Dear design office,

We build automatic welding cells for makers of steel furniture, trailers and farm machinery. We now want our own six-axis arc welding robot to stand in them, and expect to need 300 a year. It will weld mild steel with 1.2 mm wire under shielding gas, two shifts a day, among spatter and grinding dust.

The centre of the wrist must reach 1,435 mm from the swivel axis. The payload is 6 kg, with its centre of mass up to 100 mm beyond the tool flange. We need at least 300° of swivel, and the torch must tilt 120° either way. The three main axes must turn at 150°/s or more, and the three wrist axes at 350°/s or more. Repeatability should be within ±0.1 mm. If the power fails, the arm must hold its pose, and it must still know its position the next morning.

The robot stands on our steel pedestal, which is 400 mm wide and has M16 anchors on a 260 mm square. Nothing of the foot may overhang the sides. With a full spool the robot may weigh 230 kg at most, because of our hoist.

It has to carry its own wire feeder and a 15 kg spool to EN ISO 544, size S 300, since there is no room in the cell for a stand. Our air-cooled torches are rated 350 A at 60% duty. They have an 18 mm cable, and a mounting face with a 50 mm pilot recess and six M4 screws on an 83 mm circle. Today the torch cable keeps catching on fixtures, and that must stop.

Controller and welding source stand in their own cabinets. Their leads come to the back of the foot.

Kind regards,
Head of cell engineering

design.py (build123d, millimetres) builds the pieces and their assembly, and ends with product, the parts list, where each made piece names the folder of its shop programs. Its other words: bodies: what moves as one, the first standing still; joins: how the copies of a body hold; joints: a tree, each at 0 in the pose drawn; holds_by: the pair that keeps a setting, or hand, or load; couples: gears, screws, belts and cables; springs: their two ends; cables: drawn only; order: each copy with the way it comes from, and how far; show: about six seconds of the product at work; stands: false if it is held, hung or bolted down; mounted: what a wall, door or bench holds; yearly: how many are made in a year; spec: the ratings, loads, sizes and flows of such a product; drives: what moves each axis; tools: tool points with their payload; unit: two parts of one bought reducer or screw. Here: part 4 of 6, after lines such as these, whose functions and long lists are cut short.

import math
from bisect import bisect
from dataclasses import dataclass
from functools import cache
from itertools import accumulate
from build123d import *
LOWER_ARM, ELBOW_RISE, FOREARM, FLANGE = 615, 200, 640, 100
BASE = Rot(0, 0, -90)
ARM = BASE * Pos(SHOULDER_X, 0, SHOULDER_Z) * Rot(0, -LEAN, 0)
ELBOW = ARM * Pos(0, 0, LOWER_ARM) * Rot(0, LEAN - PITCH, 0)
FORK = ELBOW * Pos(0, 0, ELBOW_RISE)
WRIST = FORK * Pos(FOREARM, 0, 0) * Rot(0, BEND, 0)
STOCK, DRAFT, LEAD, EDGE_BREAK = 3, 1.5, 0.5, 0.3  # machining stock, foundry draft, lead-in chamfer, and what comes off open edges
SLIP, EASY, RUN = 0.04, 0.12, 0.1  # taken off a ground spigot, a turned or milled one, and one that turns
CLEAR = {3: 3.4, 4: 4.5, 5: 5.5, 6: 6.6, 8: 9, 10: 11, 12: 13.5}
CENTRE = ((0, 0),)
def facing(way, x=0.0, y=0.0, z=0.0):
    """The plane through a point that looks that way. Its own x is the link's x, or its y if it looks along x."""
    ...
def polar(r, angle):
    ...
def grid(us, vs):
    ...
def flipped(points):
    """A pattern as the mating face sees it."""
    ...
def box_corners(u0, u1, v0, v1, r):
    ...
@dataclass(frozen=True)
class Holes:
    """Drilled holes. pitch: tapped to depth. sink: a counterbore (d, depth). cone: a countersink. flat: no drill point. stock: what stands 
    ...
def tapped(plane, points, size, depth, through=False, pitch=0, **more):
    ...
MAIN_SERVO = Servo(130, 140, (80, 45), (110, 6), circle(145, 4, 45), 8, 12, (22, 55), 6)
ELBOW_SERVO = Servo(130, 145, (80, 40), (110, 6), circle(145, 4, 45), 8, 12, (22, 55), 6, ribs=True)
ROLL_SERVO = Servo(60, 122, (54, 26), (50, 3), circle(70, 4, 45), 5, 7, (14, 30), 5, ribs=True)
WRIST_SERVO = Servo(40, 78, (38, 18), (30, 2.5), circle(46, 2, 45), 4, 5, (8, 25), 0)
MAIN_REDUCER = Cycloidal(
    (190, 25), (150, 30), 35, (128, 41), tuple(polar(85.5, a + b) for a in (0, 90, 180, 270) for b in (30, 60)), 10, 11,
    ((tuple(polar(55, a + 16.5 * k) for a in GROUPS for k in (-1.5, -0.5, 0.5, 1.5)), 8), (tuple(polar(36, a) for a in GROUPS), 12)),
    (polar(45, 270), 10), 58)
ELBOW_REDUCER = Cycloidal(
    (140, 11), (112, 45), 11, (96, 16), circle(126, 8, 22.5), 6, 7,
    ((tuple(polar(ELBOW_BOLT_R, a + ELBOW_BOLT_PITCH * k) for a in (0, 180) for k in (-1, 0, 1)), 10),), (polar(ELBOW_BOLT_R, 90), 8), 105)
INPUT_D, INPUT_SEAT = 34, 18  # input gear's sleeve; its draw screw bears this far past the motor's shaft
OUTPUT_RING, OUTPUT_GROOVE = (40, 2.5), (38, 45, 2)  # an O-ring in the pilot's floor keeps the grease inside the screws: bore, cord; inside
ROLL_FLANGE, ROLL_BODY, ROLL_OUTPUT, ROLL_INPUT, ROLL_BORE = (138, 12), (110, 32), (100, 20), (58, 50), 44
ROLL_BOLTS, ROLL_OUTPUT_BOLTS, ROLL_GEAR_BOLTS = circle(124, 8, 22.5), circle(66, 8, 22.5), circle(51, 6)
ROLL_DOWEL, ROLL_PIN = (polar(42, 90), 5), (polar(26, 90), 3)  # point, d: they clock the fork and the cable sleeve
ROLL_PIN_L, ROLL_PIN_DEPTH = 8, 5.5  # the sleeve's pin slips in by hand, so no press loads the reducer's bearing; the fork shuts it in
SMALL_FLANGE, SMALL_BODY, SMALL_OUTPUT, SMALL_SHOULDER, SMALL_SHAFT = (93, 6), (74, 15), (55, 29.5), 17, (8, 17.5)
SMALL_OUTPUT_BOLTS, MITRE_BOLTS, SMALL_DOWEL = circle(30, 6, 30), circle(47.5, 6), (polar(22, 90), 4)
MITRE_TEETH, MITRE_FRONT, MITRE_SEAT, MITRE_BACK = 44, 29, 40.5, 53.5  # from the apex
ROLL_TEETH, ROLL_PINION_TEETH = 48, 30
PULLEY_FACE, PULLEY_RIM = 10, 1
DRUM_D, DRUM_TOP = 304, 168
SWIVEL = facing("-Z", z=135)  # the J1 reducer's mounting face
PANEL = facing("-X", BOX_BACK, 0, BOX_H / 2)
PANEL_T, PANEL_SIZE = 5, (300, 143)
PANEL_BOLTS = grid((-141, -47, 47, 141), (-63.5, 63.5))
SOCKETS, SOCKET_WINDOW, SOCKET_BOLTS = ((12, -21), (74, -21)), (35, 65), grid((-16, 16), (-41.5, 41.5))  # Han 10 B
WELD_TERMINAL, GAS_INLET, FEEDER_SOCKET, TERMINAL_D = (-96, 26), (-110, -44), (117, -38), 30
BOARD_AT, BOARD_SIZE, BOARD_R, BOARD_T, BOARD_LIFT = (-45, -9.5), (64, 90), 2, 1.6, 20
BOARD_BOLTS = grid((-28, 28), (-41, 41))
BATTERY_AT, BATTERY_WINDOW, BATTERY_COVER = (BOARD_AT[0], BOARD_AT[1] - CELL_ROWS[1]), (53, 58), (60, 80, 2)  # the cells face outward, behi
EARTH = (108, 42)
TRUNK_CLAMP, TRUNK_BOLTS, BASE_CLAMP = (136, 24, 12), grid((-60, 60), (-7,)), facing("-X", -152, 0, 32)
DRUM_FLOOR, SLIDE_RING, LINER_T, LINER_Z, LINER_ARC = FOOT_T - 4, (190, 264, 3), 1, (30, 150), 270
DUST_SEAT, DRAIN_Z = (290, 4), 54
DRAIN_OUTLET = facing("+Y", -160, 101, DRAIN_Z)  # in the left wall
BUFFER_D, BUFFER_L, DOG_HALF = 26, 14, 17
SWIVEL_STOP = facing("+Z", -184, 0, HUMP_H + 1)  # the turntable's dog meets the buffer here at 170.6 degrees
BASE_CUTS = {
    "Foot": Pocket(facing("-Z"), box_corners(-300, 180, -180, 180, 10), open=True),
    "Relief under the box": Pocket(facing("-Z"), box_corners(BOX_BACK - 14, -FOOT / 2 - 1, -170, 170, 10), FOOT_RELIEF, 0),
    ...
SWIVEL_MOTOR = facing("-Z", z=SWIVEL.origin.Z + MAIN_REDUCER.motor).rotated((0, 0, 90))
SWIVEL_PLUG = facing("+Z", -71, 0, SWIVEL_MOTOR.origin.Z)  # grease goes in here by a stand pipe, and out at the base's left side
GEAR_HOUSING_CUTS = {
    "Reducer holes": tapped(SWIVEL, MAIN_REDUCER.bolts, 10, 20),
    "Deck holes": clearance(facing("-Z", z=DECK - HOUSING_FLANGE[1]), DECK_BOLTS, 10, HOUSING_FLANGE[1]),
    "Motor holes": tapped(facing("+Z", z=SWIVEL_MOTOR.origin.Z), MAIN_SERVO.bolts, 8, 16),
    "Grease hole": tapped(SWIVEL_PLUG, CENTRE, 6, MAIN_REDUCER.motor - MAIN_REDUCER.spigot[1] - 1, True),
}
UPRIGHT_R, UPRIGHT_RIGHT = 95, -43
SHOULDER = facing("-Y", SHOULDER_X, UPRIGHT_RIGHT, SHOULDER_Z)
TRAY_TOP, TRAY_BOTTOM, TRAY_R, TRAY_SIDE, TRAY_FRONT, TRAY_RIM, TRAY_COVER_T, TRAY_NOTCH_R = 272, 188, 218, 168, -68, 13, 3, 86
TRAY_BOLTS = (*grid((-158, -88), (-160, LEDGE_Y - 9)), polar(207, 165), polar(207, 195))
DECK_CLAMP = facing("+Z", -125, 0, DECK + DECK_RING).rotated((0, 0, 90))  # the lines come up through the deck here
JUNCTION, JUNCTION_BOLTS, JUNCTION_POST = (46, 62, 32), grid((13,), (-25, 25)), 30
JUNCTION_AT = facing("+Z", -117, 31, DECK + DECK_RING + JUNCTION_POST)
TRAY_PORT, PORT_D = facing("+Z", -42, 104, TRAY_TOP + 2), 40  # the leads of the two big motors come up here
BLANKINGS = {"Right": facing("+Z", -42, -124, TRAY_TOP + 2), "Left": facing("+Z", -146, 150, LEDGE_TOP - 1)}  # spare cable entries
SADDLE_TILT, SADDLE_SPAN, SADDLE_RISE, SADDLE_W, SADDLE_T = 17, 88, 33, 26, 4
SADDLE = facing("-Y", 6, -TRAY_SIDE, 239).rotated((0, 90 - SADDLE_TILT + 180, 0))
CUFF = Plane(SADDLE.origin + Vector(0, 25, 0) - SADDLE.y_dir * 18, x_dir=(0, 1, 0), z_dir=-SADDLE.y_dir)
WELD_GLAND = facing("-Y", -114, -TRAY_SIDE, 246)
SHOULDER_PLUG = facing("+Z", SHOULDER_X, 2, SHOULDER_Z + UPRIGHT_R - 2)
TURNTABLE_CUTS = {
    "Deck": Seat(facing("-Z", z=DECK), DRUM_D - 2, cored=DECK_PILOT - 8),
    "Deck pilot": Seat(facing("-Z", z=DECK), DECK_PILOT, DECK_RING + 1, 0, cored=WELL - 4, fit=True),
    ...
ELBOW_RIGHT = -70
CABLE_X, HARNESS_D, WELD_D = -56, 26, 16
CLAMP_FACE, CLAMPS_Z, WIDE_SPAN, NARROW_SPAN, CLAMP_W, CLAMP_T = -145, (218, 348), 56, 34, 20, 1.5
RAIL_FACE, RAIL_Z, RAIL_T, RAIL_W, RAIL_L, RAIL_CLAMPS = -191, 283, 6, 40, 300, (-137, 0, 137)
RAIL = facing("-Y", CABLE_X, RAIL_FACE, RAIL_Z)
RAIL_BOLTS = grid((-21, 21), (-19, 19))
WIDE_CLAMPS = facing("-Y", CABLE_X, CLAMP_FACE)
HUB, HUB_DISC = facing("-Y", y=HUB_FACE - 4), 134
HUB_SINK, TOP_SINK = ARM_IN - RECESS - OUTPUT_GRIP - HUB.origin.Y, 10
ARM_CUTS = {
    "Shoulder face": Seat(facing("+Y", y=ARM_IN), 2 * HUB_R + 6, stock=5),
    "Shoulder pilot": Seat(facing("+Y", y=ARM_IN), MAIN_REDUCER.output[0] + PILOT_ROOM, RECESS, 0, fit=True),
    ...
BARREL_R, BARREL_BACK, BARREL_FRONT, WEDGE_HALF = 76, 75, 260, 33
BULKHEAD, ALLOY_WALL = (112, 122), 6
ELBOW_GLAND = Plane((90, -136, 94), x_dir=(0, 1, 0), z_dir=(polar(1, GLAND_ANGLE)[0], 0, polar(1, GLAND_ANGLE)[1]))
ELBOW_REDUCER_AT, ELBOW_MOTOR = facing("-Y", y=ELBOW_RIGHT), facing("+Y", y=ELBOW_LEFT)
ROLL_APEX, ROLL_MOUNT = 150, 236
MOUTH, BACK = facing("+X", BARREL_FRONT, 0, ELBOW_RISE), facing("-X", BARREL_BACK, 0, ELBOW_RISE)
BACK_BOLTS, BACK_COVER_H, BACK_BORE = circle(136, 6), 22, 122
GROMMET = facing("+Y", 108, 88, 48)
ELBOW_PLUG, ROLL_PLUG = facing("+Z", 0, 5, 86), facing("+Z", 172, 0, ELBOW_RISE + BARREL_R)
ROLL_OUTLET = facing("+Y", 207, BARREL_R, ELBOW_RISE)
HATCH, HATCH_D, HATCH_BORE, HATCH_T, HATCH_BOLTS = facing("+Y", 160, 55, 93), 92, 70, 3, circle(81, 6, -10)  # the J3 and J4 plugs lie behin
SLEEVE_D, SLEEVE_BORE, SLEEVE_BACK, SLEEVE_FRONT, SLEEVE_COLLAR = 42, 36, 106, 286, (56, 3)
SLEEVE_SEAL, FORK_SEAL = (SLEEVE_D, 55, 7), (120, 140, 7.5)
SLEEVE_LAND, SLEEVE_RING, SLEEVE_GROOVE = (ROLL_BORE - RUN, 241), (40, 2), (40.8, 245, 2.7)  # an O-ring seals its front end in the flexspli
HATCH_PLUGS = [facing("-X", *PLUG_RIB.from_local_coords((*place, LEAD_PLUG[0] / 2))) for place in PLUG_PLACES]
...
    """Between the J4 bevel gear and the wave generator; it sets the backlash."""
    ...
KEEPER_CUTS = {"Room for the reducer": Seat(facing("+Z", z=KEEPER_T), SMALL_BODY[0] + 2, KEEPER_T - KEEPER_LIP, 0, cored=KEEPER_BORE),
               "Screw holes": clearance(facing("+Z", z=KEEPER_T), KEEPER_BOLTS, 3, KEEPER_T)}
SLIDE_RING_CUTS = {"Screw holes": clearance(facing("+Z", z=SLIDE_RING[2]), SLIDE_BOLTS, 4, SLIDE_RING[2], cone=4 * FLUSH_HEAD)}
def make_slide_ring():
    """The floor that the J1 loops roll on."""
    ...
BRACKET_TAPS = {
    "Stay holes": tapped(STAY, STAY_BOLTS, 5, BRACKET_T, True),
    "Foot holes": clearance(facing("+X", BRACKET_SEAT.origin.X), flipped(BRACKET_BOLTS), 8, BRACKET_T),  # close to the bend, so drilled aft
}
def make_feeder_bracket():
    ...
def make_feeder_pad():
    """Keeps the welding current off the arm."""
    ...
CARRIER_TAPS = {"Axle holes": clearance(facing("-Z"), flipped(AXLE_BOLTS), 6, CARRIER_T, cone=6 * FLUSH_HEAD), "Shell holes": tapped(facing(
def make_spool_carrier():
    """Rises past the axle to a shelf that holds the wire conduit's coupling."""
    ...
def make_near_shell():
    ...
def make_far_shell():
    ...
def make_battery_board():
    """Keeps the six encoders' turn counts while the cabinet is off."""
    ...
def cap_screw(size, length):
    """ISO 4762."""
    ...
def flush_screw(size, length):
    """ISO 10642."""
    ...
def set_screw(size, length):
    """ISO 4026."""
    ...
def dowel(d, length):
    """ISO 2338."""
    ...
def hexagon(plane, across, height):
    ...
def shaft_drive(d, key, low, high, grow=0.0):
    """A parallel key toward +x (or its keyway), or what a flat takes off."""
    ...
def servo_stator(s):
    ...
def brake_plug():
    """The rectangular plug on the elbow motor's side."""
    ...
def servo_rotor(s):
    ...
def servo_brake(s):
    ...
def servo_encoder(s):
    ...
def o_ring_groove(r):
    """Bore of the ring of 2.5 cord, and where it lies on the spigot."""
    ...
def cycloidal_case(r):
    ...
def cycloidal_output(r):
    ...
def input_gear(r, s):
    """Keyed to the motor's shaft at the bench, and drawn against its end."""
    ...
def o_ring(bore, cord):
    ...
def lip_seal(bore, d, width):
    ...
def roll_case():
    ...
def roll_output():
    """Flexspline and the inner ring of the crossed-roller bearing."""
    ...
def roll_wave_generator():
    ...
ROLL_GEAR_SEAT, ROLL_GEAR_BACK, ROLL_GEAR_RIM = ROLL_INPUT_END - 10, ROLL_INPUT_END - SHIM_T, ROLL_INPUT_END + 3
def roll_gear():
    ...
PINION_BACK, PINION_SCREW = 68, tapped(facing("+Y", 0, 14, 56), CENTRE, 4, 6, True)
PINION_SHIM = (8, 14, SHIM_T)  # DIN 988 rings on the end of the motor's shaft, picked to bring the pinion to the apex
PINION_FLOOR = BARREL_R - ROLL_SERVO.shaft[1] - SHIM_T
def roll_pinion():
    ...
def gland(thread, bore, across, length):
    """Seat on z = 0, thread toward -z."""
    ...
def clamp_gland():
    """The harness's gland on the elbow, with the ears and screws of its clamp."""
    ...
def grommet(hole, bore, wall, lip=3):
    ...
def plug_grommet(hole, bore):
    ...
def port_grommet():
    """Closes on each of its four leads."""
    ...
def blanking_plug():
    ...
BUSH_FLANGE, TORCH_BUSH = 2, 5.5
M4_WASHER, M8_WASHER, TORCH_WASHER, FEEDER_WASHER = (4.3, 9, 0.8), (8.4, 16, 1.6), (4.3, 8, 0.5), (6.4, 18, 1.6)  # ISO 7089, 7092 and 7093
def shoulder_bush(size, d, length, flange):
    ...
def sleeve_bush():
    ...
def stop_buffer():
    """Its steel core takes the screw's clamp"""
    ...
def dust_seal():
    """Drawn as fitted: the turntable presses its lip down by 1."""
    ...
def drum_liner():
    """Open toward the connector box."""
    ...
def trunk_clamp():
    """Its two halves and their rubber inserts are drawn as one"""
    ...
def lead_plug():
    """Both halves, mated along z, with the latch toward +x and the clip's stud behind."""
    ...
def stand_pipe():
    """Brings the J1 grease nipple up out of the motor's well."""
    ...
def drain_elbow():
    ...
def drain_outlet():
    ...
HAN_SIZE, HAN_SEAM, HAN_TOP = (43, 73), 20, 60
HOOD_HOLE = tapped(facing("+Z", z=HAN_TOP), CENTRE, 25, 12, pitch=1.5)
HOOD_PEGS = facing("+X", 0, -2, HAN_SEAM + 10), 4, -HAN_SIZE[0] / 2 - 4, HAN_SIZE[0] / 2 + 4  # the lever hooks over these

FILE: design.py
def socket_housing():
    """Han 10 B bulkhead housing with its insert and locking lever."""
    with BuildPart() as housing:
        add(prism(Plane.XY, centred(HAN_SIZE[0], 93, 4), 4))
        add(prism(Plane.XY.offset(-14), centred(*SOCKET_WINDOW, 4), 14, -1))
        add(prism(Plane.XY, centred(*HAN_SIZE, 5), HAN_SEAM, -0.5))
        lever = ((-8, 7, 3), (8, 7, 3), (26, 24, 3), (20, 31, 3), (6, 26, 3), (4, 36, 3), (-8, 36, 3))
        add([prism(facing("+X", x), lever, 2) for x in (HAN_SIZE[0] / 2 + 0.5, -HAN_SIZE[0] / 2 - 2.5)])
        add(rod(facing("+X", z=12), 7, -HAN_SIZE[0] / 2 - 4, HAN_SIZE[0] / 2 + 4))
        add([rod(*HOOD_PEGS), *plain_holes(facing("+Z", z=4), SOCKET_BOLTS, CLEAR[4], 4)], mode=Mode.SUBTRACT)
    return housing.part


def socket_hood():
    with BuildPart() as hood:
        add(prism(facing("+Z", z=HAN_SEAM), centred(*HAN_SIZE, 6), HAN_TOP - HAN_SEAM, taper=2, edge=4))
        add(rod(*HOOD_PEGS))
        machine({"Gland hole": HOOD_HOLE})
    return hood.part


def feeder_socket():
    with BuildPart() as socket:
        add([turned([(0, -20), (16, -20), (16, -13), (20, -13), (20, 12), (0, 12)]), hexagon(Plane.XY, 26, 4)])
    return socket.part


def feeder_plug():
    return turned_part([(0, 12), (26, 12), (26, 26), (24, 27), (24, 64, 2), (0, 64)])


def weld_terminal():
    """Insulated feed-through with a flat lug, and a collar for its boot. Its nut is outside, so it stays on the stiff cable when the plate comes off."""
    with BuildPart() as terminal:
        add(turned([(0, -24), (14, -24), (14, -PANEL_T - 5), (TERMINAL_D + 7, -PANEL_T - 5), (TERMINAL_D + 7, -PANEL_T), (TERMINAL_D, -PANEL_T), (TERMINAL_D, 8), (28, 8), (28, 15), (0, 15)]))
        add(prism(facing("+X", -3), ((-13, 8), (13, 8), (13, 45, 11), (-13, 45, 11)), 6))
        add(rod(facing("+X", 0, 0, 31), 10.5, -3, 3), mode=Mode.SUBTRACT)
    return terminal.part


def terminal_boot():
    """Covers the terminal's lug, its bolt and the end of the source's cable."""
    return turned([(27.6, 8), (27.6, 15), (36, 20), (36, 62), (WELD_D, 78), (WELD_D, 88), (WELD_D + 4, 88), (WELD_D + 4, 78.5), (40, 62.5), (40, 20), (33, 13), (33, 8)])


def gas_inlet():
    with BuildPart() as inlet:
        add(turned([(0, -22), (8, -22), (8, -12), (12, -12), (12, 16), (0, 16)]))
        add(hexagon(Plane.XY, 17, 6))
        add(rod(Plane.XY, 6, -22, 16), mode=Mode.SUBTRACT)
    return inlet.part


def ring_lug():
    """For M5; its barrel points toward -x."""
    with BuildPart() as lug:
        add(flat_part(box_corners(-12, 5, -5, 5, 4.5), 1, [(CENTRE, 5.3)]))
        add(rod(facing("-X", -9, 0, 2.5), 5, 0, 10))
    return lug.part


def lock_nut(thread, across, height):
    with BuildPart() as nut:
        add(hexagon(Plane.XY, across, height))
        add(rod(Plane.XY, thread, 0, height), mode=Mode.SUBTRACT)
    return nut.part


def spacer_stud(size, across, length):
    with BuildPart() as stud:
        add(hexagon(Plane.XY, across, length))
        add(rod(Plane.XY, size, -PANEL_T, 0))
        add(rod(Plane.XY, size, length - 2 * size - 1, length), mode=Mode.SUBTRACT)
    return stud.part


MOTOR_SOCKETS = [facing("+Y", u, JUNCTION[1] / 2 + 12, v) for v, u in grid((8, 24), (11, -11))]  # J1 and J2 power, then their encoders
ARM_SOCKET = facing("-Y", 9, -JUNCTION[1] / 2 - 12, 12)


def junction_block():
    """The trunks are moulded into it from below; the branches plug into its ends."""
    with BuildPart() as block:
        add(prism(Plane.XY, centred(*JUNCTION[:2], 3), JUNCTION[2]))
        add([rod(socket, 15, -12, 0) for socket in MOTOR_SOCKETS])
        add(prism(ARM_SOCKET.reverse(), centred(23, 23, 3), 12))
        add(plain_holes(facing("+Z", z=JUNCTION[2]), JUNCTION_BOLTS, CLEAR[5], JUNCTION[2]), mode=Mode.SUBTRACT)
    return block.part


FEEDER_HOLES = tapped(facing("-Z", z=BRACKET_TOP + FEEDER_PAD_T), flipped(FEEDER_BOLTS), 6, 15)
INLET_HOLE, KNOB_HOLES = tapped(FEEDER_INLET, CENTRE, 12, 12, pitch=1.5), tapped(facing("+Z", z=230), grid(FEEDER_KNOBS, (0,)), 8, 11)
WIRE_AXIS, OUTLET_BUSH = facing("+X", 0, 0, ELBOW_RISE), (22, 12)


def wire_feeder():
    (back, front), (right, left), foot = FEEDER_X, FEEDER_Y, BRACKET_TOP + FEEDER_PAD_T
    side, door = ((back, 224, 3), (back, 156, 6), (-174, foot + 7, 4), (-60, foot + 7, 4), (front, 165, 8), (front, 224, 3)), facing("-Y", y=right)
    with BuildPart() as feeder:
        add(prism(facing("-Y", y=left), side, left - right, edge=3))
        add(prism(door, FEEDER_DOOR, 1.5))
        add([turned([(4, 0.5), (5.5, 0.5), (5.5, 2), (4, 2)], p) for p in at_points(door, DOOR_SCREWS)] + [hexagon(p, 2, 2) for p in at_points(door, DOOR_SCREWS)], mode=Mode.SUBTRACT)
        add(prism(facing("+Z", z=foot), box_corners(-182, -52, right + 4, left, 4), 8))
        add(prism(facing("+Z", z=foot + 3), box_corners(-130, -85, right, right + 8, 3), 4), mode=Mode.SUBTRACT)
        crest = ((-168, 222), (-62, 222), (-68, FEEDER_TOP + 3, 8), (-92, FEEDER_TOP + 4, 8), (-100, FEEDER_TOP, 4), (-138, FEEDER_TOP, 4), (-158, FEEDER_TOP + 5, 8))
        add(prism(facing("-Y", y=14), crest, 46))  # pressure arms and their pivots
        add([turned([(4, 0), (9, 0), (9, 2), (4, 2)], p) for p in at_points(facing("-Y", y=-32), grid((-117, -104), (230,)))])
        add([turned([(0, 0), (104, 0), (104, 4), (70, 14, 20), (40, 16), (0, 16)], facing("-X", back, y, ELBOW_RISE + 4)) for y in (-8, -26)])  # inlet guard
        add([prism(door, corners, 5, edge=1) for corners in (box_corners(back, -176, 215, 223, 1.5), box_corners(-66, -49, 218, 223, 1.5), box_corners(-51, -44, 192, 212, 1.5))])  # hinges and latch of the door
        add(prism(door, ((-122, 143), (-119, 142), (-113, 152, 2), (-104, 152), (-104, 155), (-115, 155, 4)), 3))  # its grip
        add([prism(facing("+Z", z=220), box_corners(x - 11, x + 9, right - 2, 12, 3), 10) for x in FEEDER_KNOBS])
        add(turned([(0, -5), (76, -5), (76, 22), (62, 24), (62, 78, 6), (0, 78)], facing("+Y", -120, left, 178)))  # its motor
        add(rod(FEEDER_MOTOR_SOCKET, 14, -14, 0))
        add([rod(WIRE_AXIS, 3, back - 30, front), rod(WIRE_AXIS, OUTLET_BUSH[0], front - OUTLET_BUSH[1], front)], mode=Mode.SUBTRACT)
        machine({"Foot holes": FEEDER_HOLES, "Knob holes": KNOB_HOLES, "Inlet hole": INLET_HOLE})
    return feeder.part


def outlet_bush():
    """Keeps the power pin off the feeder's case."""
    (d, depth), front = OUTLET_BUSH, FEEDER_X[1]
    return turned_part([(3, front - depth), (d, front - depth), (d, front), (30, front), (30, PIN_START), (16, PIN_START), (16, PIN_START - 13), (3, PIN_START - 13)])


def conduit_coupling(thread, stud, across, length):
    """Its collet grips the wire conduit."""
    with BuildPart() as coupling:
        add([turned([(0, -stud), (thread, -stud), (thread, 0), (14, 1), (14, length - 5), (11, length), (0, length)]), hexagon(Plane.XY, across, 5)])
        add(turned([(0, -stud), (6, -stud), (3, 4 - stud), (3, 2), (WIRE_CONDUIT, 2), (WIRE_CONDUIT, length), (0, length)]), mode=Mode.SUBTRACT)
    return coupling.part


def feeder_knob():
    with BuildPart() as knob:
        add(turned([(0, -10), (8, -10), (8, 0), (21, 0), (21, 14), (26, 34), (26, 52, 4), (0, 52)]))
        with BuildSketch(Plane.XY.offset(16)):
            with PolarLocations(13.5, 10):
                Circle(2)
        extrude(amount=40, mode=Mode.SUBTRACT)
    return knob.part


def spool_knob():
    return turned_part([(0, -30), (8, -30), (8, 0), (20, 0), (20, 10), (42, 14), (42, 26, 4), (0, 26)])


LINER_DROP, LINER_SCREW = 13, 16  # from the screw's boss to the liner, and the screw's length
LINER_HOLE = tapped(facing("+Z", -11, 0, ELBOW_RISE + LINER_D / 2 + LINER_DROP), CENTRE, 5, LINER_DROP + LINER_D / 2)


def outlet_core():
    """The power pin before it is drilled."""
    tail, body = PIN_START - 12, PIN_START + PIN_NUT + 3
    with BuildPart() as core:
        add(turned([(0, tail), (16, tail), (16, body), (26, body), (26, 0), (BACK_GROMMET[1], 0), (BACK_GROMMET[1], PIN_END), (0, PIN_END)], WIRE_AXIS))
        add(prism(STAY.offset(STAY_RISE - 11), centred(18, 22, 3), 35))
        add([rod(FEEDER_LUG, 19, -14, 0), hexagon(FEEDER_LUG.offset(-10), 20, 6), rod(LINER_HOLE.plane, 10, -5, 0), rod(GAS_NIPPLE, 9, -14, 0)])
    return core.part


def pin_jacket():
    """Moulded onto the power pin. The head of the liner's screw lies 5 deep in its well."""
    body = PIN_START + PIN_NUT + 3
    with BuildPart() as jacket:
        add(turned([(0, body), (31, body), (31, 2.5), (24, 2.5), (24, 48), (0, 48)], WIRE_AXIS))
        add(prism(STAY.offset(STAY_RISE - 13.5), centred(23, 27, 5), 40))
        add([rod(LINER_HOLE.plane, 15, -5, 13), rod(GAS_NIPPLE, 14, -14, -1)])
        add([outlet_core(), rod(LINER_HOLE.plane, 10.5, 0, 14)], mode=Mode.SUBTRACT)
    return jacket.part


def feeder_boot():
    """Covers the power pin's lug, and grips its barrel in front of the hexagon."""
    return turned([(23.6, -10.3), (23.6, -3.6), (18.7, -3.6), (18.7, 0.5), (WELD_D + 1, 1.5), (WELD_D + 1, 9), (WELD_D + 5, 9), (WELD_D + 5, 2), (27.6, -3), (27.6, -10.3)])


def feeder_outlet():
    """Power pin of the torch cable. The gas comes in ahead of the liner's seat and a close wire guide, which let under 1% of it back."""
    tail, (stop, mouth) = PIN_START - 12, LINER_SEAT
    with BuildPart() as outlet:
        add(outlet_core())
        add(turned([(0, tail), (WIRE_GUIDE, tail), (WIRE_GUIDE, stop), (LINER_D + SLIP, stop), (LINER_D + SLIP, mouth), (GAS_BORE, mouth), (GAS_BORE, PIN_END), (0, PIN_END)], WIRE_AXIS), mode=Mode.SUBTRACT)
        add([rod(GAS_NIPPLE, 3.5, -GAS_NIPPLE.origin.Y, 0), rod(LINER_HOLE.plane, LINER_HOLE.d, -LINER_HOLE.depth, 0)], mode=Mode.SUBTRACT)
    return outlet.part


def wire_liner():
    """Drawn as far as the power pin goes; it runs on inside the torch cable to the contact tip"""
    return flat_ring(WIRE_GUIDE + 0.2, LINER_D, PIN_END - LINER_SEAT[0])


def torch_conduit():
    """Corrugated sleeve of the torch cable, from the origin along z."""
    length = CONDUIT_END - CONDUIT_START
    barbs = [p for z in (-CONDUIT_GRIP, -8) for p in ((CONDUIT_D - 1, z), (CONDUIT_D + 1, z + 4), (CONDUIT_D + 1, z + 5.5))]
    waves = [p for z in range(2, length - CONDUIT_PITCH, CONDUIT_PITCH) for p in ((CONDUIT_D - 4, z), (CONDUIT_D + 1, z + 2), (CONDUIT_D + 1, z + 5), (CONDUIT_D - 4, z + 7))]
    return turned_part([(28, -CONDUIT_GRIP), *barbs, (CONDUIT_D, 0), *waves, (CONDUIT_D - 4, length), (28, length)])


MOUNT_PILOT, MOUNT_KEY, MOUNT_GRIP = 64, 6, 8  # the sensor sits on a keyed pilot, and three set screws bear in its groove
MOUNT_SCREWS = [tapped(Plane((*polar(TOOL_D / 2, a), MOUNT_SPLIT - 6), (0, 0, 1), (*polar(1, a), 0)), CENTRE, 5, 15, True) for a in (90, 210, 330)]


def torch_adapter():
    """About z, from the wrist's centre."""
    start, rim = FLANGE + INSULATOR_T, TOOL_D / 2
    with BuildPart() as adapter:
        add(turned([(WRIST_BORE, start + TOOL_PILOT[1]), (TOOL_PILOT[0], start + TOOL_PILOT[1]), (TOOL_PILOT[0], start), (TOOL_D, start), (TOOL_D, start + 4), (TOOL_D - 2, start + 5), (TOOL_D, start + 6),
                    (TOOL_D, MOUNT_SPLIT), (MOUNT_PILOT, MOUNT_SPLIT), (MOUNT_PILOT, MOUNT_SPLIT - 14), (WRIST_BORE, MOUNT_SPLIT - 14)]))
        add(shaft_drive(MOUNT_PILOT, MOUNT_KEY, MOUNT_SPLIT - 14, MOUNT_SPLIT, 0.01), mode=Mode.SUBTRACT)
        for low, depth, width in ((MOUNT_SPLIT - 26, 3, 4), (MOUNT_SPLIT - 22, 0.8, 20)):  # a slit and a flat at each screw
            with BuildSketch(Plane.XY.offset(low)):
                with PolarLocations(rim, len(TOOL_BOLTS)):
                    Rectangle(2 * depth, width)
            extrude(amount=MOUNT_SPLIT - 7 - low, mode=Mode.SUBTRACT)
        add(plain_holes(facing("+Z", z=MOUNT_SPLIT), TOOL_BOLTS, 9.6, MOUNT_SPLIT - start - MOUNT_GRIP) + plain_holes(facing("+Z", z=start + MOUNT_GRIP), TOOL_BOLTS, TORCH_BUSH + 0.1, MOUNT_GRIP)
            + plain_holes(facing("+Z", z=start + 7), [TOOL_DOWEL], 4.01, 7), mode=Mode.SUBTRACT)
        machine(dict(enumerate(MOUNT_SCREWS)))
    return adapter.part


def collision_sensor():
    pilot, low = MOUNT_PILOT - 0.02, MOUNT_SPLIT - 12
    with BuildPart() as sensor:
        add(turned([(0, low), (pilot - 1, low), (pilot, low + LEAD), (pilot, low + 2.5), (MOUNT_PILOT - 2, low + 3.5), (MOUNT_PILOT - 2, low + 9), (pilot, low + 9), (pilot, MOUNT_SPLIT), (TOOL_D, MOUNT_SPLIT),
                    (TOOL_D, MOUNT_SPLIT + 8), (TOOL_D - 3, MOUNT_SPLIT + 9), (TOOL_D - 3, MOUNT_SPLIT + 11), (TOOL_D, MOUNT_SPLIT + 12), (TOOL_D, BOOT_START), (44, BOOT_START), (44, HOLDER_START), (0, HOLDER_START)]))
        add(shaft_drive(MOUNT_PILOT, MOUNT_KEY, low + 1, MOUNT_SPLIT))
        add([rod(Plane.XY, 30, low, BOOT_START - 10), rod(Plane.XY, 6, low, HOLDER_START)], mode=Mode.SUBTRACT)
        with PolarLocations(TOOL_D / 2, 3, 90):  # sockets of the screws in its cap
            add(hexagon(facing("-X", z=BOOT_START - 6), 3, 3), mode=Mode.SUBTRACT)
    return sensor.part


def torch_boot():
    return turned_part([(86, BOOT_START), (91, BOOT_START), (91, BOOT_START + 17, 4), (62, BOOT_START + 33, 5), (58, HOLDER_START, 3), (44, HOLDER_START), (44, HOLDER_START - 4), (54, HOLDER_START - 4), (57, BOOT_START + 31), (86, BOOT_START + 15)])


def torch_holder():
    with BuildPart() as holder:
        add(turned([(6, HOLDER_START), (47, HOLDER_START), (45, HOLDER_START + 26), (33, NECK_START - 4), (31, NECK_START), (NECK_D, NECK_START), (NECK_D, NECK_START - 30), (6, NECK_START - 30)]))
        add(rod(facing("+Y", 0, 0, HOLDER_START + 6), 9, 18, 29))  # clamp screw of the neck
        add(hexagon(facing("+Y", 0, 26, HOLDER_START + 6), 4, 3), mode=Mode.SUBTRACT)
        with BuildSketch(Plane.XY.offset(HOLDER_START + 3)):  # spanner flats
            with PolarLocations(24, 4, 45):
                Rectangle(4, 20)
        extrude(amount=20, mode=Mode.SUBTRACT)
    return holder.part


NOZZLE = Pos(0, 0, NECK_KNEE) * Rot(NECK_BEND, 0, 0)  # along z from the knee of the neck
NOZZLE_START, NOZZLE_END, TIP_END = 20, 97, 106


def torch_neck():
    with BuildPart() as neck:
        with BuildLine() as path:
            FilletPolyline((0, 0, NECK_START - 30), (0, 0, NECK_KNEE), (NOZZLE * Pos(0, 0, NOZZLE_START + 30)).position, radius=80)
        with BuildSketch(Plane.XY.offset(NECK_START - 30)):
            Circle(NECK_D / 2)
            Circle(3, mode=Mode.SUBTRACT)
        sweep(path=path.line)
    return neck.part


def gas_nozzle():
    return turned_part([(NECK_D, NOZZLE_START + 3), (26, NOZZLE_START + 3), (26, NOZZLE_START + 22), (24, NOZZLE_START + 23), (24, NOZZLE_END - 18), (17, NOZZLE_END), (14, NOZZLE_END), (NECK_D, NOZZLE_END - 18)])


def nozzle_ring():
    return turned_part([(NECK_D, NOZZLE_START), (24, NOZZLE_START), (24, NOZZLE_START + 3), (NECK_D, NOZZLE_START + 3)])


def contact_tip():
    """With its holder, which lets the gas out into the nozzle."""
    with BuildPart() as tip:
        add(turned([(4.5, NOZZLE_START + 22), (6, NOZZLE_START + 22), (6, NOZZLE_START + 30), (12, NOZZLE_START + 30), (12, NOZZLE_END - 22), (8, NOZZLE_END - 20), (8, TIP_END - 5), (4, TIP_END),
                    (1.4, TIP_END), (1.4, NOZZLE_START + 46), (4.5, NOZZLE_START + 44)]))
        with PolarLocations(0, 4):
            add(rod(facing("+X", z=NOZZLE_START + 39), 3, 1, 7), mode=Mode.SUBTRACT)
    return tip.part


def wire_spool():
    return turned_part([(SPOOL_BORE, 0), (SPOOL_D, 0), (SPOOL_D, 4), (SPOOL_D - 20, 4), (SPOOL_D - 20, SPOOL_W - 4), (SPOOL_D, SPOOL_W - 4), (SPOOL_D, SPOOL_W), (SPOOL_BORE, SPOOL_W)],
                       {"Driving hole": Holes(facing("-Z"), [(SPOOL_DOG[0], 0)], SPOOL_DOG[1], 16, flat=True)})


def spool_hub():
    """Turns with the spool, and keeps the live wire off the axle."""
    (flange, t), (r, hole) = REEL_FLANGE, SPOOL_DOG
    with BuildPart() as hub:
        add(turned(chamfered([(AXLE_D, 0), (flange, 0), (flange, t), (REEL_D, t), (REEL_D, REEL_L), (REEL_CHAMBER, REEL_L), (REEL_CHAMBER, REEL_BEARING), (AXLE_D, REEL_BEARING)])))
        add(rod(facing("+Z", r), hole - 0.5, t, t + 12, hole - 1.5))
        add(rod(facing("+X", z=COLLAR_Z + COLLAR_L / 2), 9, 0, REEL_D), mode=Mode.SUBTRACT)  # for the key that sets the collar
    return hub.part


def spool_nut():
    with BuildPart() as nut:
        with BuildSketch():
            Circle(42)
            Circle(REEL_D / 2, mode=Mode.SUBTRACT)
            with PolarLocations(46, 8):
                Circle(9, mode=Mode.SUBTRACT)
        extrude(amount=10)
    return nut.part


# ================================================================ where things sit
def on(frame, plane):
    return frame * plane.location


def along_z(z, turn=0.0):
    return Pos(0, 0, z) * Rot(0, 0, turn)


OVER = Rot(180, 0, 0)
J1, J2, J3 = on(BASE, SWIVEL), on(BASE, SHOULDER), on(ELBOW, ELBOW_REDUCER_AT)
J2_OUT, J3_OUT = on(ARM, facing("-Y", y=UPRIGHT_RIGHT)), on(ARM, facing("-Y", 0, ELBOW_RIGHT, LOWER_ARM))
J4, J5, J6 = on(FORK, facing("+X", ROLL_MOUNT)), on(FORK, small_reducer_at(-1, BEND_MOTOR_X)), on(FORK, small_reducer_at(1, TWIST_MOTOR_X))
MITRE_PHASE, PINION_PHASE = 180 / MITRE_TEETH, 180 / ROLL_PINION_TEETH
J5_OUT = on(WRIST, facing("+Y", y=FORK_MID - BELT_FLOOR))
J6_OUT = on(WRIST, facing("-Y", y=FORK_MID + BELT_FLOOR)) * along_z(0, -MITRE_PHASE)
ROTOR_1, ROTOR_2, ROTOR_3 = J1 * along_z(-MAIN_REDUCER.motor), J2 * along_z(-MAIN_REDUCER.motor), J3 * along_z(-ELBOW_REDUCER.motor)
ROTOR_4 = on(FORK, facing("-Y", ROLL_APEX, BARREL_R)) * along_z(0, -PINION_PHASE)
ROTOR_5, ROTOR_6 = (on(FORK, cheek_plane(side, MOTOR_SEAT, x, WRIST_MOTOR_Z)) for side, x in ((-1, BEND_MOTOR_X), (1, TWIST_MOTOR_X)))
MOTOR_1, MOTOR_2, MOTOR_3 = on(BASE, SWIVEL_MOTOR), ROTOR_2 * along_z(0, 180), ROTOR_3
MOTOR_4, MOTOR_5, MOTOR_6 = ROTOR_4 * along_z(0, PINION_PHASE + 180), ROTOR_5 * along_z(0, -90), ROTOR_6 * along_z(0, 90)
ROLL_GEAR_AT, ROLL_PINION_AT = on(FORK, facing("+X", ROLL_APEX)), on(FORK, facing("+Y", ROLL_APEX)) * along_z(0, PINION_PHASE)
TORCH, MITRE_AT = on(WRIST, facing("+X")), on(WRIST, facing("+Y")) * along_z(0, MITRE_PHASE)
SLEEVE_AT, COVER_AT, PANEL_AT = on(FORK, facing("+X")), on(ELBOW, BACK), on(BASE, PANEL)
PULLEY_Z = SMALL_SHAFT[1] - PULLEY_RIM  # from a reducer's or a wrist motor's face to the pulley's flange or far end
PULLEYS = [J5 * along_z(-PULLEY_Z), ROTOR_5 * along_z(PULLEY_Z), J6 * along_z(-PULLEY_Z), ROTOR_6 * along_z(PULLEY_Z)]
BOARD_FRAME, TRAY_AT = PANEL_AT * Pos(*BOARD_AT) * OVER, BASE * along_z(TRAY_TOP)
SADDLE_AT, RAIL_AT, SPOOL_FRAME = on(BASE, SADDLE), on(ARM, RAIL), on(BASE, SPOOL_AT)
NEAR_SHELL_AT, REEL_AT, COUPLING_AT = on(BASE, facing("-Y", SPOOL_X, SHELL_SEAM, SPOOL_Z)), SPOOL_FRAME * along_z(REEL_Z), on(SPOOL_FRAME, WIRE_OUTLET)
BASE_CLAMP_AT, DECK_CLAMP_AT, BLOCK_AT, HATCH_AT = on(BASE, BASE_CLAMP), on(BASE, DECK_CLAMP), on(BASE, JUNCTION_AT), on(ELBOW, HATCH)
KEEPERS = [on(WRIST, KEEPER_SEAT) * along_z(KEEPER_DRAW, KEEPER_TURN + turn) for turn in (0, 180)]
OUTPUT_FACES = [joint * along_z(reducer.output[1]) for joint, reducer in ((J1, MAIN_REDUCER), (J2_OUT, MAIN_REDUCER), (J3_OUT, ELBOW_REDUCER))]
# Each gear room has an inlet and an outlet: J2, J3 and J4 in these pairs, J1 by stand pipe and drain hose, J6 by two small plugs.
GREASE_PLUGS = [on(ARM, HUB), on(BASE, SHOULDER_PLUG), on(ELBOW, ELBOW_PLUG), on(ARM, ARM_CUTS["Elbow grease outlet"].plane), on(ELBOW, ROLL_PLUG), on(ELBOW, ROLL_OUTLET)]
WRIST_PLUGS = [on(WRIST, WRIST_INLET), on(WRIST, WRIST_OUTLET)]
RING_AT, EARTH_AT = J2 * along_z(MAIN_REDUCER.flange[1]), PANEL_AT * Pos(*EARTH) * OVER
ELBOW_GLAND_L, CUFF_L, WELD_GLAND_L = 28, 26, 24


def belt_span(motor_x):
    return math.hypot(FOREARM - motor_x, WRIST_MOTOR_Z)


def spots(frame, points, z=0.0):
    return [frame * Pos(u, v, z) for u, v in points]


def heads(frame, holes, lift=0.0):
    """Where the heads of the screws for these holes bear."""
    return spots(on(frame, holes.plane), holes.points, lift - (holes.sink[1] if holes.sink else 0))


def motor_heads(motor, servo):
    return [spot * OVER for spot in spots(motor, servo.bolts, -servo.flange)]


def case_heads(frame, reducer):
    return spots(frame, reducer.bolts, reducer.flange[1] - reducer.sink)


def draw_head(rotor, servo):
    return [rotor * along_z(servo.shaft[1] + INPUT_SEAT)]


# name: body, size, length, places; ISO 4762 class 12.9, or ISO 10642 class 10.9 where flush; all set with medium thread locker
FLUSH = ("Tray screw", "Axle screw", "Slide ring screw")
SCREWS = {
    "Swivel output screw": ("base", 8, 30, heads(BASE, BASE_CUTS["M8 output holes"])),
    "Swivel centre screw": ("base", 12, 40, heads(BASE, BASE_CUTS["M12 output holes"])),
    "Swivel stop screw": ("base", 12, 30, heads(BASE, BASE_CUTS["Stop hole"], BUFFER_L)),
    "Slide ring screw": ("base", 4, 12, heads(BASE * along_z(DRUM_FLOOR), SLIDE_RING_CUTS["Screw holes"])),
    "Base clamp screw": ("base", 5, 16, spots(BASE_CLAMP_AT, TRUNK_BOLTS, TRUNK_CLAMP[2])),
    "Clamp bracket screw": ("base", 5, 10, heads(BASE, BASE_CUTS["Clamp bracket holes"])),
    "Battery cover screw": ("base", 4, 8, heads(PANEL_AT, PANEL_TAPS["Battery cover holes"], BATTERY_COVER[2])),
    "Panel screw": ("base", 5, 12, spots(PANEL_AT, PANEL_BOLTS, PANEL_T)),
    "Socket screw": ("base", 4, 8, heads(PANEL_AT, PANEL_TAPS["Socket holes"], 4)),
    "Earth screw": ("base", 5, 8, [EARTH_AT * along_z(3)]),
    "Board screw": ("base", 3, 6, spots(BOARD_FRAME, BOARD_BOLTS, BOARD_LIFT + BOARD_T)),
    "Deck screw": ("turntable", 10, 35, heads(BASE, GEAR_HOUSING_CUTS["Deck holes"])),
    "Swivel case screw": ("turntable", 10, 30, case_heads(J1, MAIN_REDUCER)),
    "Swivel motor screw": ("turntable", 8, 25, motor_heads(MOTOR_1, MAIN_SERVO)),
    "Swivel draw screw": ("swivel rotor", 6, 30, draw_head(ROTOR_1, MAIN_SERVO)),
    "Shoulder case screw": ("turntable", 10, 30, case_heads(J2, MAIN_REDUCER)),
    "Shoulder motor screw": ("turntable", 8, 25, motor_heads(MOTOR_2, MAIN_SERVO)),
    "Shoulder draw screw": ("shoulder rotor", 6, 30, draw_head(ROTOR_2, MAIN_SERVO)),

    "Tray screw": ("turntable", 4, 10, spots(TRAY_AT, TRAY_BOLTS, TRAY_COVER_T)),
    "Deck clamp screw": ("turntable", 5, 25, spots(DECK_CLAMP_AT, TRUNK_BOLTS, TRUNK_CLAMP[2])),
    "Junction screw": ("turntable", 5, 40, spots(BLOCK_AT, JUNCTION_BOLTS, JUNCTION[2])),
    "Saddle screw": ("turntable", 6, 12, heads(BASE, TURNTABLE_CUTS["Saddle holes"], SADDLE_T)),
    "Saddle clamp screw": ("turntable", 4, 6, heads(SADDLE_AT, SADDLE_TAPS["Clamp holes"], CLAMP_T)),
    "Carrier screw": ("turntable", 8, 20, heads(BASE, TURNTABLE_CUTS["Spool bracket holes"], CARRIER_T)),
    "Axle screw": ("turntable", 6, 20, heads(SPOOL_FRAME, CARRIER_TAPS["Axle holes"])),
    "Shell screw": ("turntable", 4, 10, spots(SPOOL_FRAME, SHELL_BOLTS, CARRIER_T + SHELL_WALL + M4_WASHER[2])),
    "Shoulder output screw": ("lower arm", 8, 30, heads(ARM, ARM_CUTS["M8 shoulder wells"], -HUB_SINK)),
    "Shoulder centre screw": ("lower arm", 12, 40, heads(ARM, ARM_CUTS["M12 shoulder wells"], -HUB_SINK)),
    "Stop screw": ("lower arm", 12, 30, heads(ARM, ARM_CUTS["Dog holes"], BUFFER_L)),
    "Elbow output screw": ("lower arm", 10, 40, heads(ARM, ARM_CUTS["Elbow wells"], -TOP_SINK)),
    "Wide clamp screw": ("lower arm", 5, 10, heads(ARM, ARM_CUTS["Clamp holes"], CLAMP_T)),
    "Rail screw": ("lower arm", 5, 12, spots(RAIL_AT, RAIL_BOLTS, RAIL_T)),
    "Rail clamp screw": ("lower arm", 4, 6, heads(RAIL_AT, RAIL_TAPS["Clamp holes"], CLAMP_T)),
    "Elbow case screw": ("elbow", 6, 16, case_heads(J3, ELBOW_REDUCER)),
    "Elbow motor screw": ("elbow", 8, 25, motor_heads(MOTOR_3, ELBOW_SERVO)),
    "Elbow draw screw": ("elbow rotor", 6, 30, draw_head(ROTOR_3, ELBOW_SERVO)),
    "Roll case screw": ("elbow", 5, 16, spots(J4, ROLL_BOLTS, ROLL_FLANGE[1] - 6)),
    "Roll motor screw": ("elbow", 5, 16, motor_heads(MOTOR_4, ROLL_SERVO)),
    "Roll gear screw": ("roll input", 3, 16, [spot * OVER for spot in spots(ROLL_GEAR_AT, ROLL_GEAR_BOLTS, ROLL_GEAR_SEAT)]),
    "Elbow cover screw": ("elbow", 4, 16, heads(COVER_AT, BACK_COVER_CUTS["Screw holes"])),
    "Bracket screw": ("elbow", 8, 20, heads(ELBOW, ELBOW_CUTS["Bracket holes"], BRACKET_T + M8_WASHER[2])),
    "Feeder screw": ("elbow", 6, 25, heads(ELBOW, FEEDER_HOLES, FEEDER_PAD_T + BRACKET_T + BUSH_FLANGE + FEEDER_WASHER[2])),
    "Liner screw": ("elbow", 5, LINER_SCREW, heads(ELBOW, LINER_HOLE, LINER_SCREW - LINER_DROP)),
    "Stay screw": ("elbow", 5, 10, heads(ELBOW, BRACKET_TAPS["Stay holes"], STAY_T)),
    "Hatch screw": ("elbow", 4, 10, spots(HATCH_AT, HATCH_BOLTS, HATCH_T)),
    "Blanking screw": ("elbow", 6, 10, heads(ELBOW, ELBOW_CUTS["Spare holes"])),
    "Fork screw": ("fork", 6, 25, spots(SLEEVE_AT, ROLL_OUTPUT_BOLTS, FORK_FLOOR)),
    "Pan screw": ("fork", 4, 12, heads(FORK, FORK_CUTS["Pan holes"], PAN_EAR)),
    "Bend case screw": ("fork", 4, 12, heads(FORK, FORK_CUTS["Right reducer holes"], SMALL_FLANGE[1])),
    "Twist case screw": ("fork", 4, 12, heads(FORK, FORK_CUTS["Left reducer holes"], SMALL_FLANGE[1])),
    "Bend motor screw": ("fork", 4, 10, motor_heads(MOTOR_5, WRIST_SERVO)),
    "Twist motor screw": ("fork", 4, 10, motor_heads(MOTOR_6, WRIST_SERVO)),
    "Bend plate screw": ("fork", 4, 12, spots(ROTOR_5, MOTOR_PLATE_BOLTS, MOTOR_PLATE[2])),
    "Twist plate screw": ("fork", 4, 12, spots(ROTOR_6, MOTOR_PLATE_BOLTS, MOTOR_PLATE[2])),
    "Right cover screw": ("fork", 3, 12, heads(FORK, cover_cuts(-1)["Screw holes"])),
    "Left cover screw": ("fork", 3, 12, heads(FORK, cover_cuts(1)["Screw holes"])),
    "Bend output screw": ("wrist", 4, 10, heads(WRIST, WRIST_CUTS["Screw wells"], -WRIST_CUTS["Screw wells"].depth)),
    "Wrist plate screw": ("wrist", 5, 12, heads(WRIST, PLATE_CUTS["Screw holes"])),
    "Keeper screw": ("wrist", 3, 12, [head for keeper in KEEPERS for head in heads(keeper, KEEPER_CUTS["Screw holes"])]),
    "Pinion screw": ("twist pinion", 3, 16, [spot * OVER for spot in spots(MITRE_AT, MITRE_BOLTS, MITRE_SEAT)]),
    "Shaft gear screw": ("flange", 3, 16, [spot * OVER for spot in spots(TORCH, MITRE_BOLTS, MITRE_SEAT)]),
    "Torch screw": ("flange", 4, 20, spots(TORCH, TOOL_BOLTS, FLANGE + INSULATOR_T + MOUNT_GRIP + BUSH_FLANGE + TORCH_WASHER[2])),
}


def screws(name):
    _, size, length, places = SCREWS[name]
    return copies((flush_screw if name in FLUSH else cap_screw)(size, length), *places)


def copies(part, *places):
    return [place * part for place in places]


if __name__ == "__main__":
    narrow_clamps = [SADDLE_AT * along_z(SADDLE_RISE + SADDLE_T), *spots(RAIL_AT, grid((0,), RAIL_CLAMPS), RAIL_T)]
    bearings = [TORCH * along_z(x) for x in BEARINGS_X]
    power_socket, signal_socket = spots(PANEL_AT, SOCKETS, PANEL_T)
    pulley_screws = [on(place, facing("+X", SMALL_SHAFT[0] / 2 + 5.5, 0, PULLEY_FACE / 2)) for place in PULLEYS]
    assembly = Compound(children=[
        BASE * make_base(),  # Base-1
        PANEL_AT * make_connector_plate(),  # Connector plate-1
        power_socket * socket_housing(),  # Socket housing-1
        power_socket * socket_hood(),  # Socket hood-1
        signal_socket * socket_housing(),  # Signal housing-1
        signal_socket * socket_hood(),  # Signal hood-1
        *copies(gland(25, 17, 30, 38), *spots(PANEL_AT, SOCKETS, PANEL_T + HAN_TOP)),  # Hood gland
        PANEL_AT * Pos(*FEEDER_SOCKET, PANEL_T) * feeder_socket(),  # Feeder socket-1
        PANEL_AT * Pos(*FEEDER_SOCKET, PANEL_T) * feeder_plug(),  # Feeder plug-1
        PANEL_AT * Pos(*FEEDER_SOCKET, -5) * lock_nut(20, 24, 5),  # Socket nut-1
        PANEL_AT * Pos(*WELD_TERMINAL, PANEL_T) * weld_terminal(),  # Welding terminal-1
        PANEL_AT * Pos(*WELD_TERMINAL) * along_z(PANEL_T, 90) * lock_nut(TERMINAL_D, 36, 7),  # Terminal nut-1
        PANEL_AT * Pos(*WELD_TERMINAL, PANEL_T) * terminal_boot(),  # Terminal boot-1
        PANEL_AT * Pos(*GAS_INLET, PANEL_T) * gas_inlet(),  # Gas inlet-1
        on(BASE, DRAIN_OUTLET) * drain_outlet(),  # Drain outlet-1
        PANEL_AT * Pos(*GAS_INLET, -5) * lock_nut(12, 17, 5),  # Inlet nut-1
        on(BASE, BASE_CUTS["Drain"].plane) * drain_elbow(),  # Drain elbow-1
        BASE * make_clamp_bracket(),  # Clamp bracket-1
        *copies(trunk_clamp(), BASE_CLAMP_AT, DECK_CLAMP_AT),  # Trunk clamp
        BASE * along_z(DRUM_FLOOR) * make_slide_ring(),  # Slide ring-1
        BASE * drum_liner(),  # Drum liner-1
        BASE * along_z(DRUM_TOP - DUST_SEAT[1]) * dust_seal(),  # Dust seal-1
        *copies(stop_buffer(), on(BASE, SWIVEL_STOP), *heads(ARM, ARM_CUTS["Dog holes"])),  # Stop buffer
        *copies(spacer_stud(3, 5.5, BOARD_LIFT), *spots(BOARD_FRAME, BOARD_BOLTS)),  # Board spacer
        PANEL_AT * Pos(*BOARD_AT) * along_z(-BOARD_LIFT - BOARD_T, 180) * make_battery_board(),  # Battery board-1
        PANEL_AT * Pos(*BATTERY_AT, PANEL_T) * make_battery_cover(),  # Battery cover-1
        *copies(turned_part(ring_profile(5.3, 10, 1, 0.1)), EARTH_AT, EARTH_AT * along_z(2)),  # Earth lock washer
        EARTH_AT * along_z(1) * ring_lug(),  # Earth lug-1
        *copies(set_screw(10, 10), *GREASE_PLUGS),  # Grease plug
        BASE * make_swivel_gear_housing(),  # Swivel gear housing-1
        on(BASE, SWIVEL_PLUG) * stand_pipe(),  # Stand pipe-1
        BASE * make_turntable(),  # Turntable-1
        *copies(cycloidal_case(MAIN_REDUCER), J1, J2),  # Main reducer case
        *copies(cycloidal_output(MAIN_REDUCER), J1, J2_OUT),  # Main reducer output
        *copies(input_gear(MAIN_REDUCER, MAIN_SERVO), J1, J2),  # Main input gear
        *copies(o_ring(o_ring_groove(MAIN_REDUCER)[0], 2.5), *(j * along_z(o_ring_groove(MAIN_REDUCER)[1]) for j in (J1, J2))),  # Main O-ring
        *copies(o_ring(*OUTPUT_RING), *(face * along_z(OUTPUT_GROOVE[2] - OUTPUT_RING[1] / 2) for face in OUTPUT_FACES)),  # Output O-ring
        *copies(dowel(MAIN_REDUCER.dowel[1], 20), *(j * Pos(*MAIN_REDUCER.dowel[0], MAIN_REDUCER.output[1] - 10) for j in (J1, J2_OUT))),  # Main dowel
        *copies(servo_stator(MAIN_SERVO), MOTOR_1, MOTOR_2),  # Main motor stator
        *copies(servo_rotor(MAIN_SERVO), ROTOR_1, ROTOR_2),  # Main motor rotor
        *copies(servo_brake(MAIN_SERVO), MOTOR_1, MOTOR_2),  # Main motor brake
        *copies(servo_encoder(MAIN_SERVO), MOTOR_1, MOTOR_2),  # Main motor encoder
        RING_AT * make_shoulder_ring(),  # Shoulder ring-1
        *copies(set_screw(5, GUARD_WALL), *(on(RING_AT, hole.plane) for hole in GUARD_CUTS.values())),  # Ring screw
        on(BASE, TRAY_PORT) * port_grommet(),  # Port grommet-1
        *copies(blanking_plug(), *(on(BASE, plane) for plane in BLANKINGS.values())),  # Blanking plug
        TRAY_AT * make_tray_cover(),  # Tray cover-1
        *copies(spacer_stud(5, 10, JUNCTION_POST), *spots(BLOCK_AT, JUNCTION_BOLTS, -JUNCTION_POST)),  # Junction post
        BLOCK_AT * junction_block(),  # Junction block-1
        on(BASE, CUFF) * gland(32, HARNESS_D + 0.4, 36, CUFF_L),  # Harness cuff-1
        *copies(gland(25, WELD_D, 29, WELD_GLAND_L), on(BASE, WELD_GLAND), on(ELBOW, STAY_GLAND)),  # Welding gland
        SADDLE_AT * make_saddle(),  # Saddle-1
        *copies(make_narrow_clamp(), *narrow_clamps),  # Narrow clamp
        SPOOL_FRAME * make_spool_carrier(),  # Spool carrier-1
        NEAR_SHELL_AT * Rot(0, 180, 0) * make_far_shell(),  # Far spool shell-1
        NEAR_SHELL_AT * make_near_shell(),  # Near spool shell-1
        *copies(flat_ring(*M4_WASHER), *spots(SPOOL_FRAME, SHELL_BOLTS, CARRIER_T + SHELL_WALL)),  # Shell washer
        COUPLING_AT * conduit_coupling(16, OUTLET_STUD, 26, 14),  # Spool coupling-1
        COUPLING_AT * along_z(-CARRIER_T - 5) * lock_nut(16, 22, 5),  # Coupling nut-1
        SPOOL_FRAME * along_z(CARRIER_T) * make_spool_axle(),  # Spool axle-1
        REEL_AT * along_z(-BRAKE_T) * flat_ring(AXLE_D + 1, AXLE_FLANGE[0] - 2, BRAKE_T),  # Brake disc-1
        REEL_AT * spool_hub(),  # Spool hub-1
        REEL_AT * along_z(REEL_BEARING) * flat_ring(AXLE_END + 1, REEL_CHAMBER - 2, BRAKE_T),  # Brake washer-1
        REEL_AT * along_z(REEL_BEARING + BRAKE_T) * make_brake_spring(),  # Brake spring-1
        REEL_AT * along_z(COLLAR_Z) * make_spool_collar(),  # Spool collar-1
        on(REEL_AT, facing("+X", (AXLE_END - EASY) / 2 + 6, 0, COLLAR_Z + COLLAR_L / 2)) * set_screw(6, 6),  # Collar screw-1
        REEL_AT * along_z(REEL_FLANGE[1]) * wire_spool(),  # Wire spool-1
        REEL_AT * along_z(REEL_FLANGE[1] + SPOOL_W) * spool_nut(),  # Spool nut-1
        SPOOL_FRAME * along_z(CARRIER_T + 2 * SHELL_DEPTH) * spool_knob(),  # Spool knob-1
        ARM * make_lower_arm(),  # Lower arm-1
        *copies(make_wide_clamp(), *spots(on(ARM, WIDE_CLAMPS), grid((0,), CLAMPS_Z))),  # Wide clamp
        RAIL_AT * make_cable_rail(),  # Cable rail-1
        ELBOW * make_elbow_housing(),  # Elbow housing-1
        J3 * cycloidal_case(ELBOW_REDUCER),  # Elbow reducer case-1
        J3_OUT * cycloidal_output(ELBOW_REDUCER),  # Elbow reducer output-1
        J3 * input_gear(ELBOW_REDUCER, ELBOW_SERVO),  # Elbow input gear-1
        J3 * along_z(o_ring_groove(ELBOW_REDUCER)[1]) * o_ring(o_ring_groove(ELBOW_REDUCER)[0], 2.5),  # Elbow O-ring-1
        J3_OUT * Pos(*ELBOW_REDUCER.dowel[0], ELBOW_REDUCER.output[1] - 10) * dowel(ELBOW_REDUCER.dowel[1], 20),  # Elbow dowel-1
        MOTOR_3 * servo_stator(ELBOW_SERVO),  # Elbow motor stator-1
        ROTOR_3 * servo_rotor(ELBOW_SERVO),  # Elbow motor rotor-1
        MOTOR_3 * servo_brake(ELBOW_SERVO),  # Elbow motor brake-1
        MOTOR_3 * servo_encoder(ELBOW_SERVO),  # Elbow motor encoder-1
        on(MOTOR_3, facing("+X", ELBOW_SERVO.frame / 2, 0, -78)) * brake_plug(),  # Elbow motor plug-1
        MOTOR_4 * servo_stator(ROLL_SERVO),  # Roll motor stator-1
        ROTOR_4 * servo_rotor(ROLL_SERVO),  # Roll motor rotor-1
        MOTOR_4 * servo_brake(ROLL_SERVO),  # Roll motor brake-1
        MOTOR_4 * servo_encoder(ROLL_SERVO),  # Roll motor encoder-1
        ROLL_PINION_AT * roll_pinion(),  # Roll pinion-1
        on(ROLL_PINION_AT, PINION_SCREW.plane) * along_z(-1) * set_screw(4, 6),  # Roll pinion screw-1
        ROLL_PINION_AT * along_z(PINION_FLOOR) * flat_ring(*PINION_SHIM),  # Pinion shim-1
        ROLL_GEAR_AT * roll_gear(),  # Roll bevel gear-1
        ROLL_GEAR_AT * along_z(ROLL_GEAR_BACK) * make_roll_shim(),  # Roll shim-1
        J4 * roll_case(),  # Roll circular spline-1
        J4 * roll_output(),  # Roll flexspline-1
        J4 * roll_wave_generator(),  # Roll wave generator-1
        SLEEVE_AT * along_z(BULKHEAD[0]) * lip_seal(*SLEEVE_SEAL),  # Sleeve seal-1
        SLEEVE_AT * along_z(BARREL_FRONT) * OVER * lip_seal(*FORK_SEAL),  # Fork seal-1
        SLEEVE_AT * make_cable_sleeve(),  # Cable sleeve-1
        SLEEVE_AT * along_z(SLEEVE_GROOVE[1] + SLEEVE_GROOVE[2] / 2) * o_ring(SLEEVE_GROOVE[0], SLEEVE_RING[1]),  # Sleeve O-ring-1
        J4 * Pos(*ROLL_PIN[0], ROLL_OUTPUT[1] - SLEEVE_COLLAR[1] - ROLL_PIN_DEPTH) * dowel(ROLL_PIN[1], ROLL_PIN_L),  # Sleeve pin-1
        J4 * Pos(*ROLL_DOWEL[0], ROLL_OUTPUT[1] - 7) * dowel(ROLL_DOWEL[1], 14),  # Roll dowel-1
        *copies(sleeve_bush(), SLEEVE_AT * along_z(SLEEVE_BACK), SLEEVE_AT * along_z(SLEEVE_FRONT) * OVER),  # Sleeve bush
        *copies(lead_plug(), *(on(ELBOW, plane) for plane in HATCH_PLUGS)),  # Lead plug
        HATCH_AT * make_hatch_cover(),  # Hatch cover-1
        on(COVER_AT, SERVICE_PORT) * plug_grommet(*SERVICE_GROMMET),  # Service grommet-1
        COVER_AT * make_elbow_cover(),  # Elbow cover-1
        COVER_AT * along_z(BACK_COVER_H) * grommet(*BACK_GROMMET, BACK_COVER_T, 2),  # Torch grommet-1
        on(ELBOW, GROMMET) * plug_grommet(25, 20),  # Lead grommet-1
        on(ELBOW, ELBOW_GLAND) * clamp_gland(),  # Elbow gland-1
        ELBOW * make_feeder_bracket(),  # Feeder bracket-1
        *copies(flat_ring(*M8_WASHER), *heads(ELBOW, ELBOW_CUTS["Bracket holes"], BRACKET_T)),  # Bracket washer
        ELBOW * along_z(BRACKET_TOP) * make_feeder_pad(),  # Feeder pad-1
        *copies(shoulder_bush(6, 8.5, BRACKET_T - 0.2, FEEDER_WASHER[1] + 2), *heads(ELBOW, FEEDER_HOLES, FEEDER_PAD_T + BRACKET_T)),  # Feeder bush
        *copies(flat_ring(*FEEDER_WASHER), *heads(ELBOW, FEEDER_HOLES, FEEDER_PAD_T + BRACKET_T + BUSH_FLANGE)),  # Feeder washer
        on(ELBOW, WIRE_AXIS) * outlet_bush(),  # Outlet bush-1
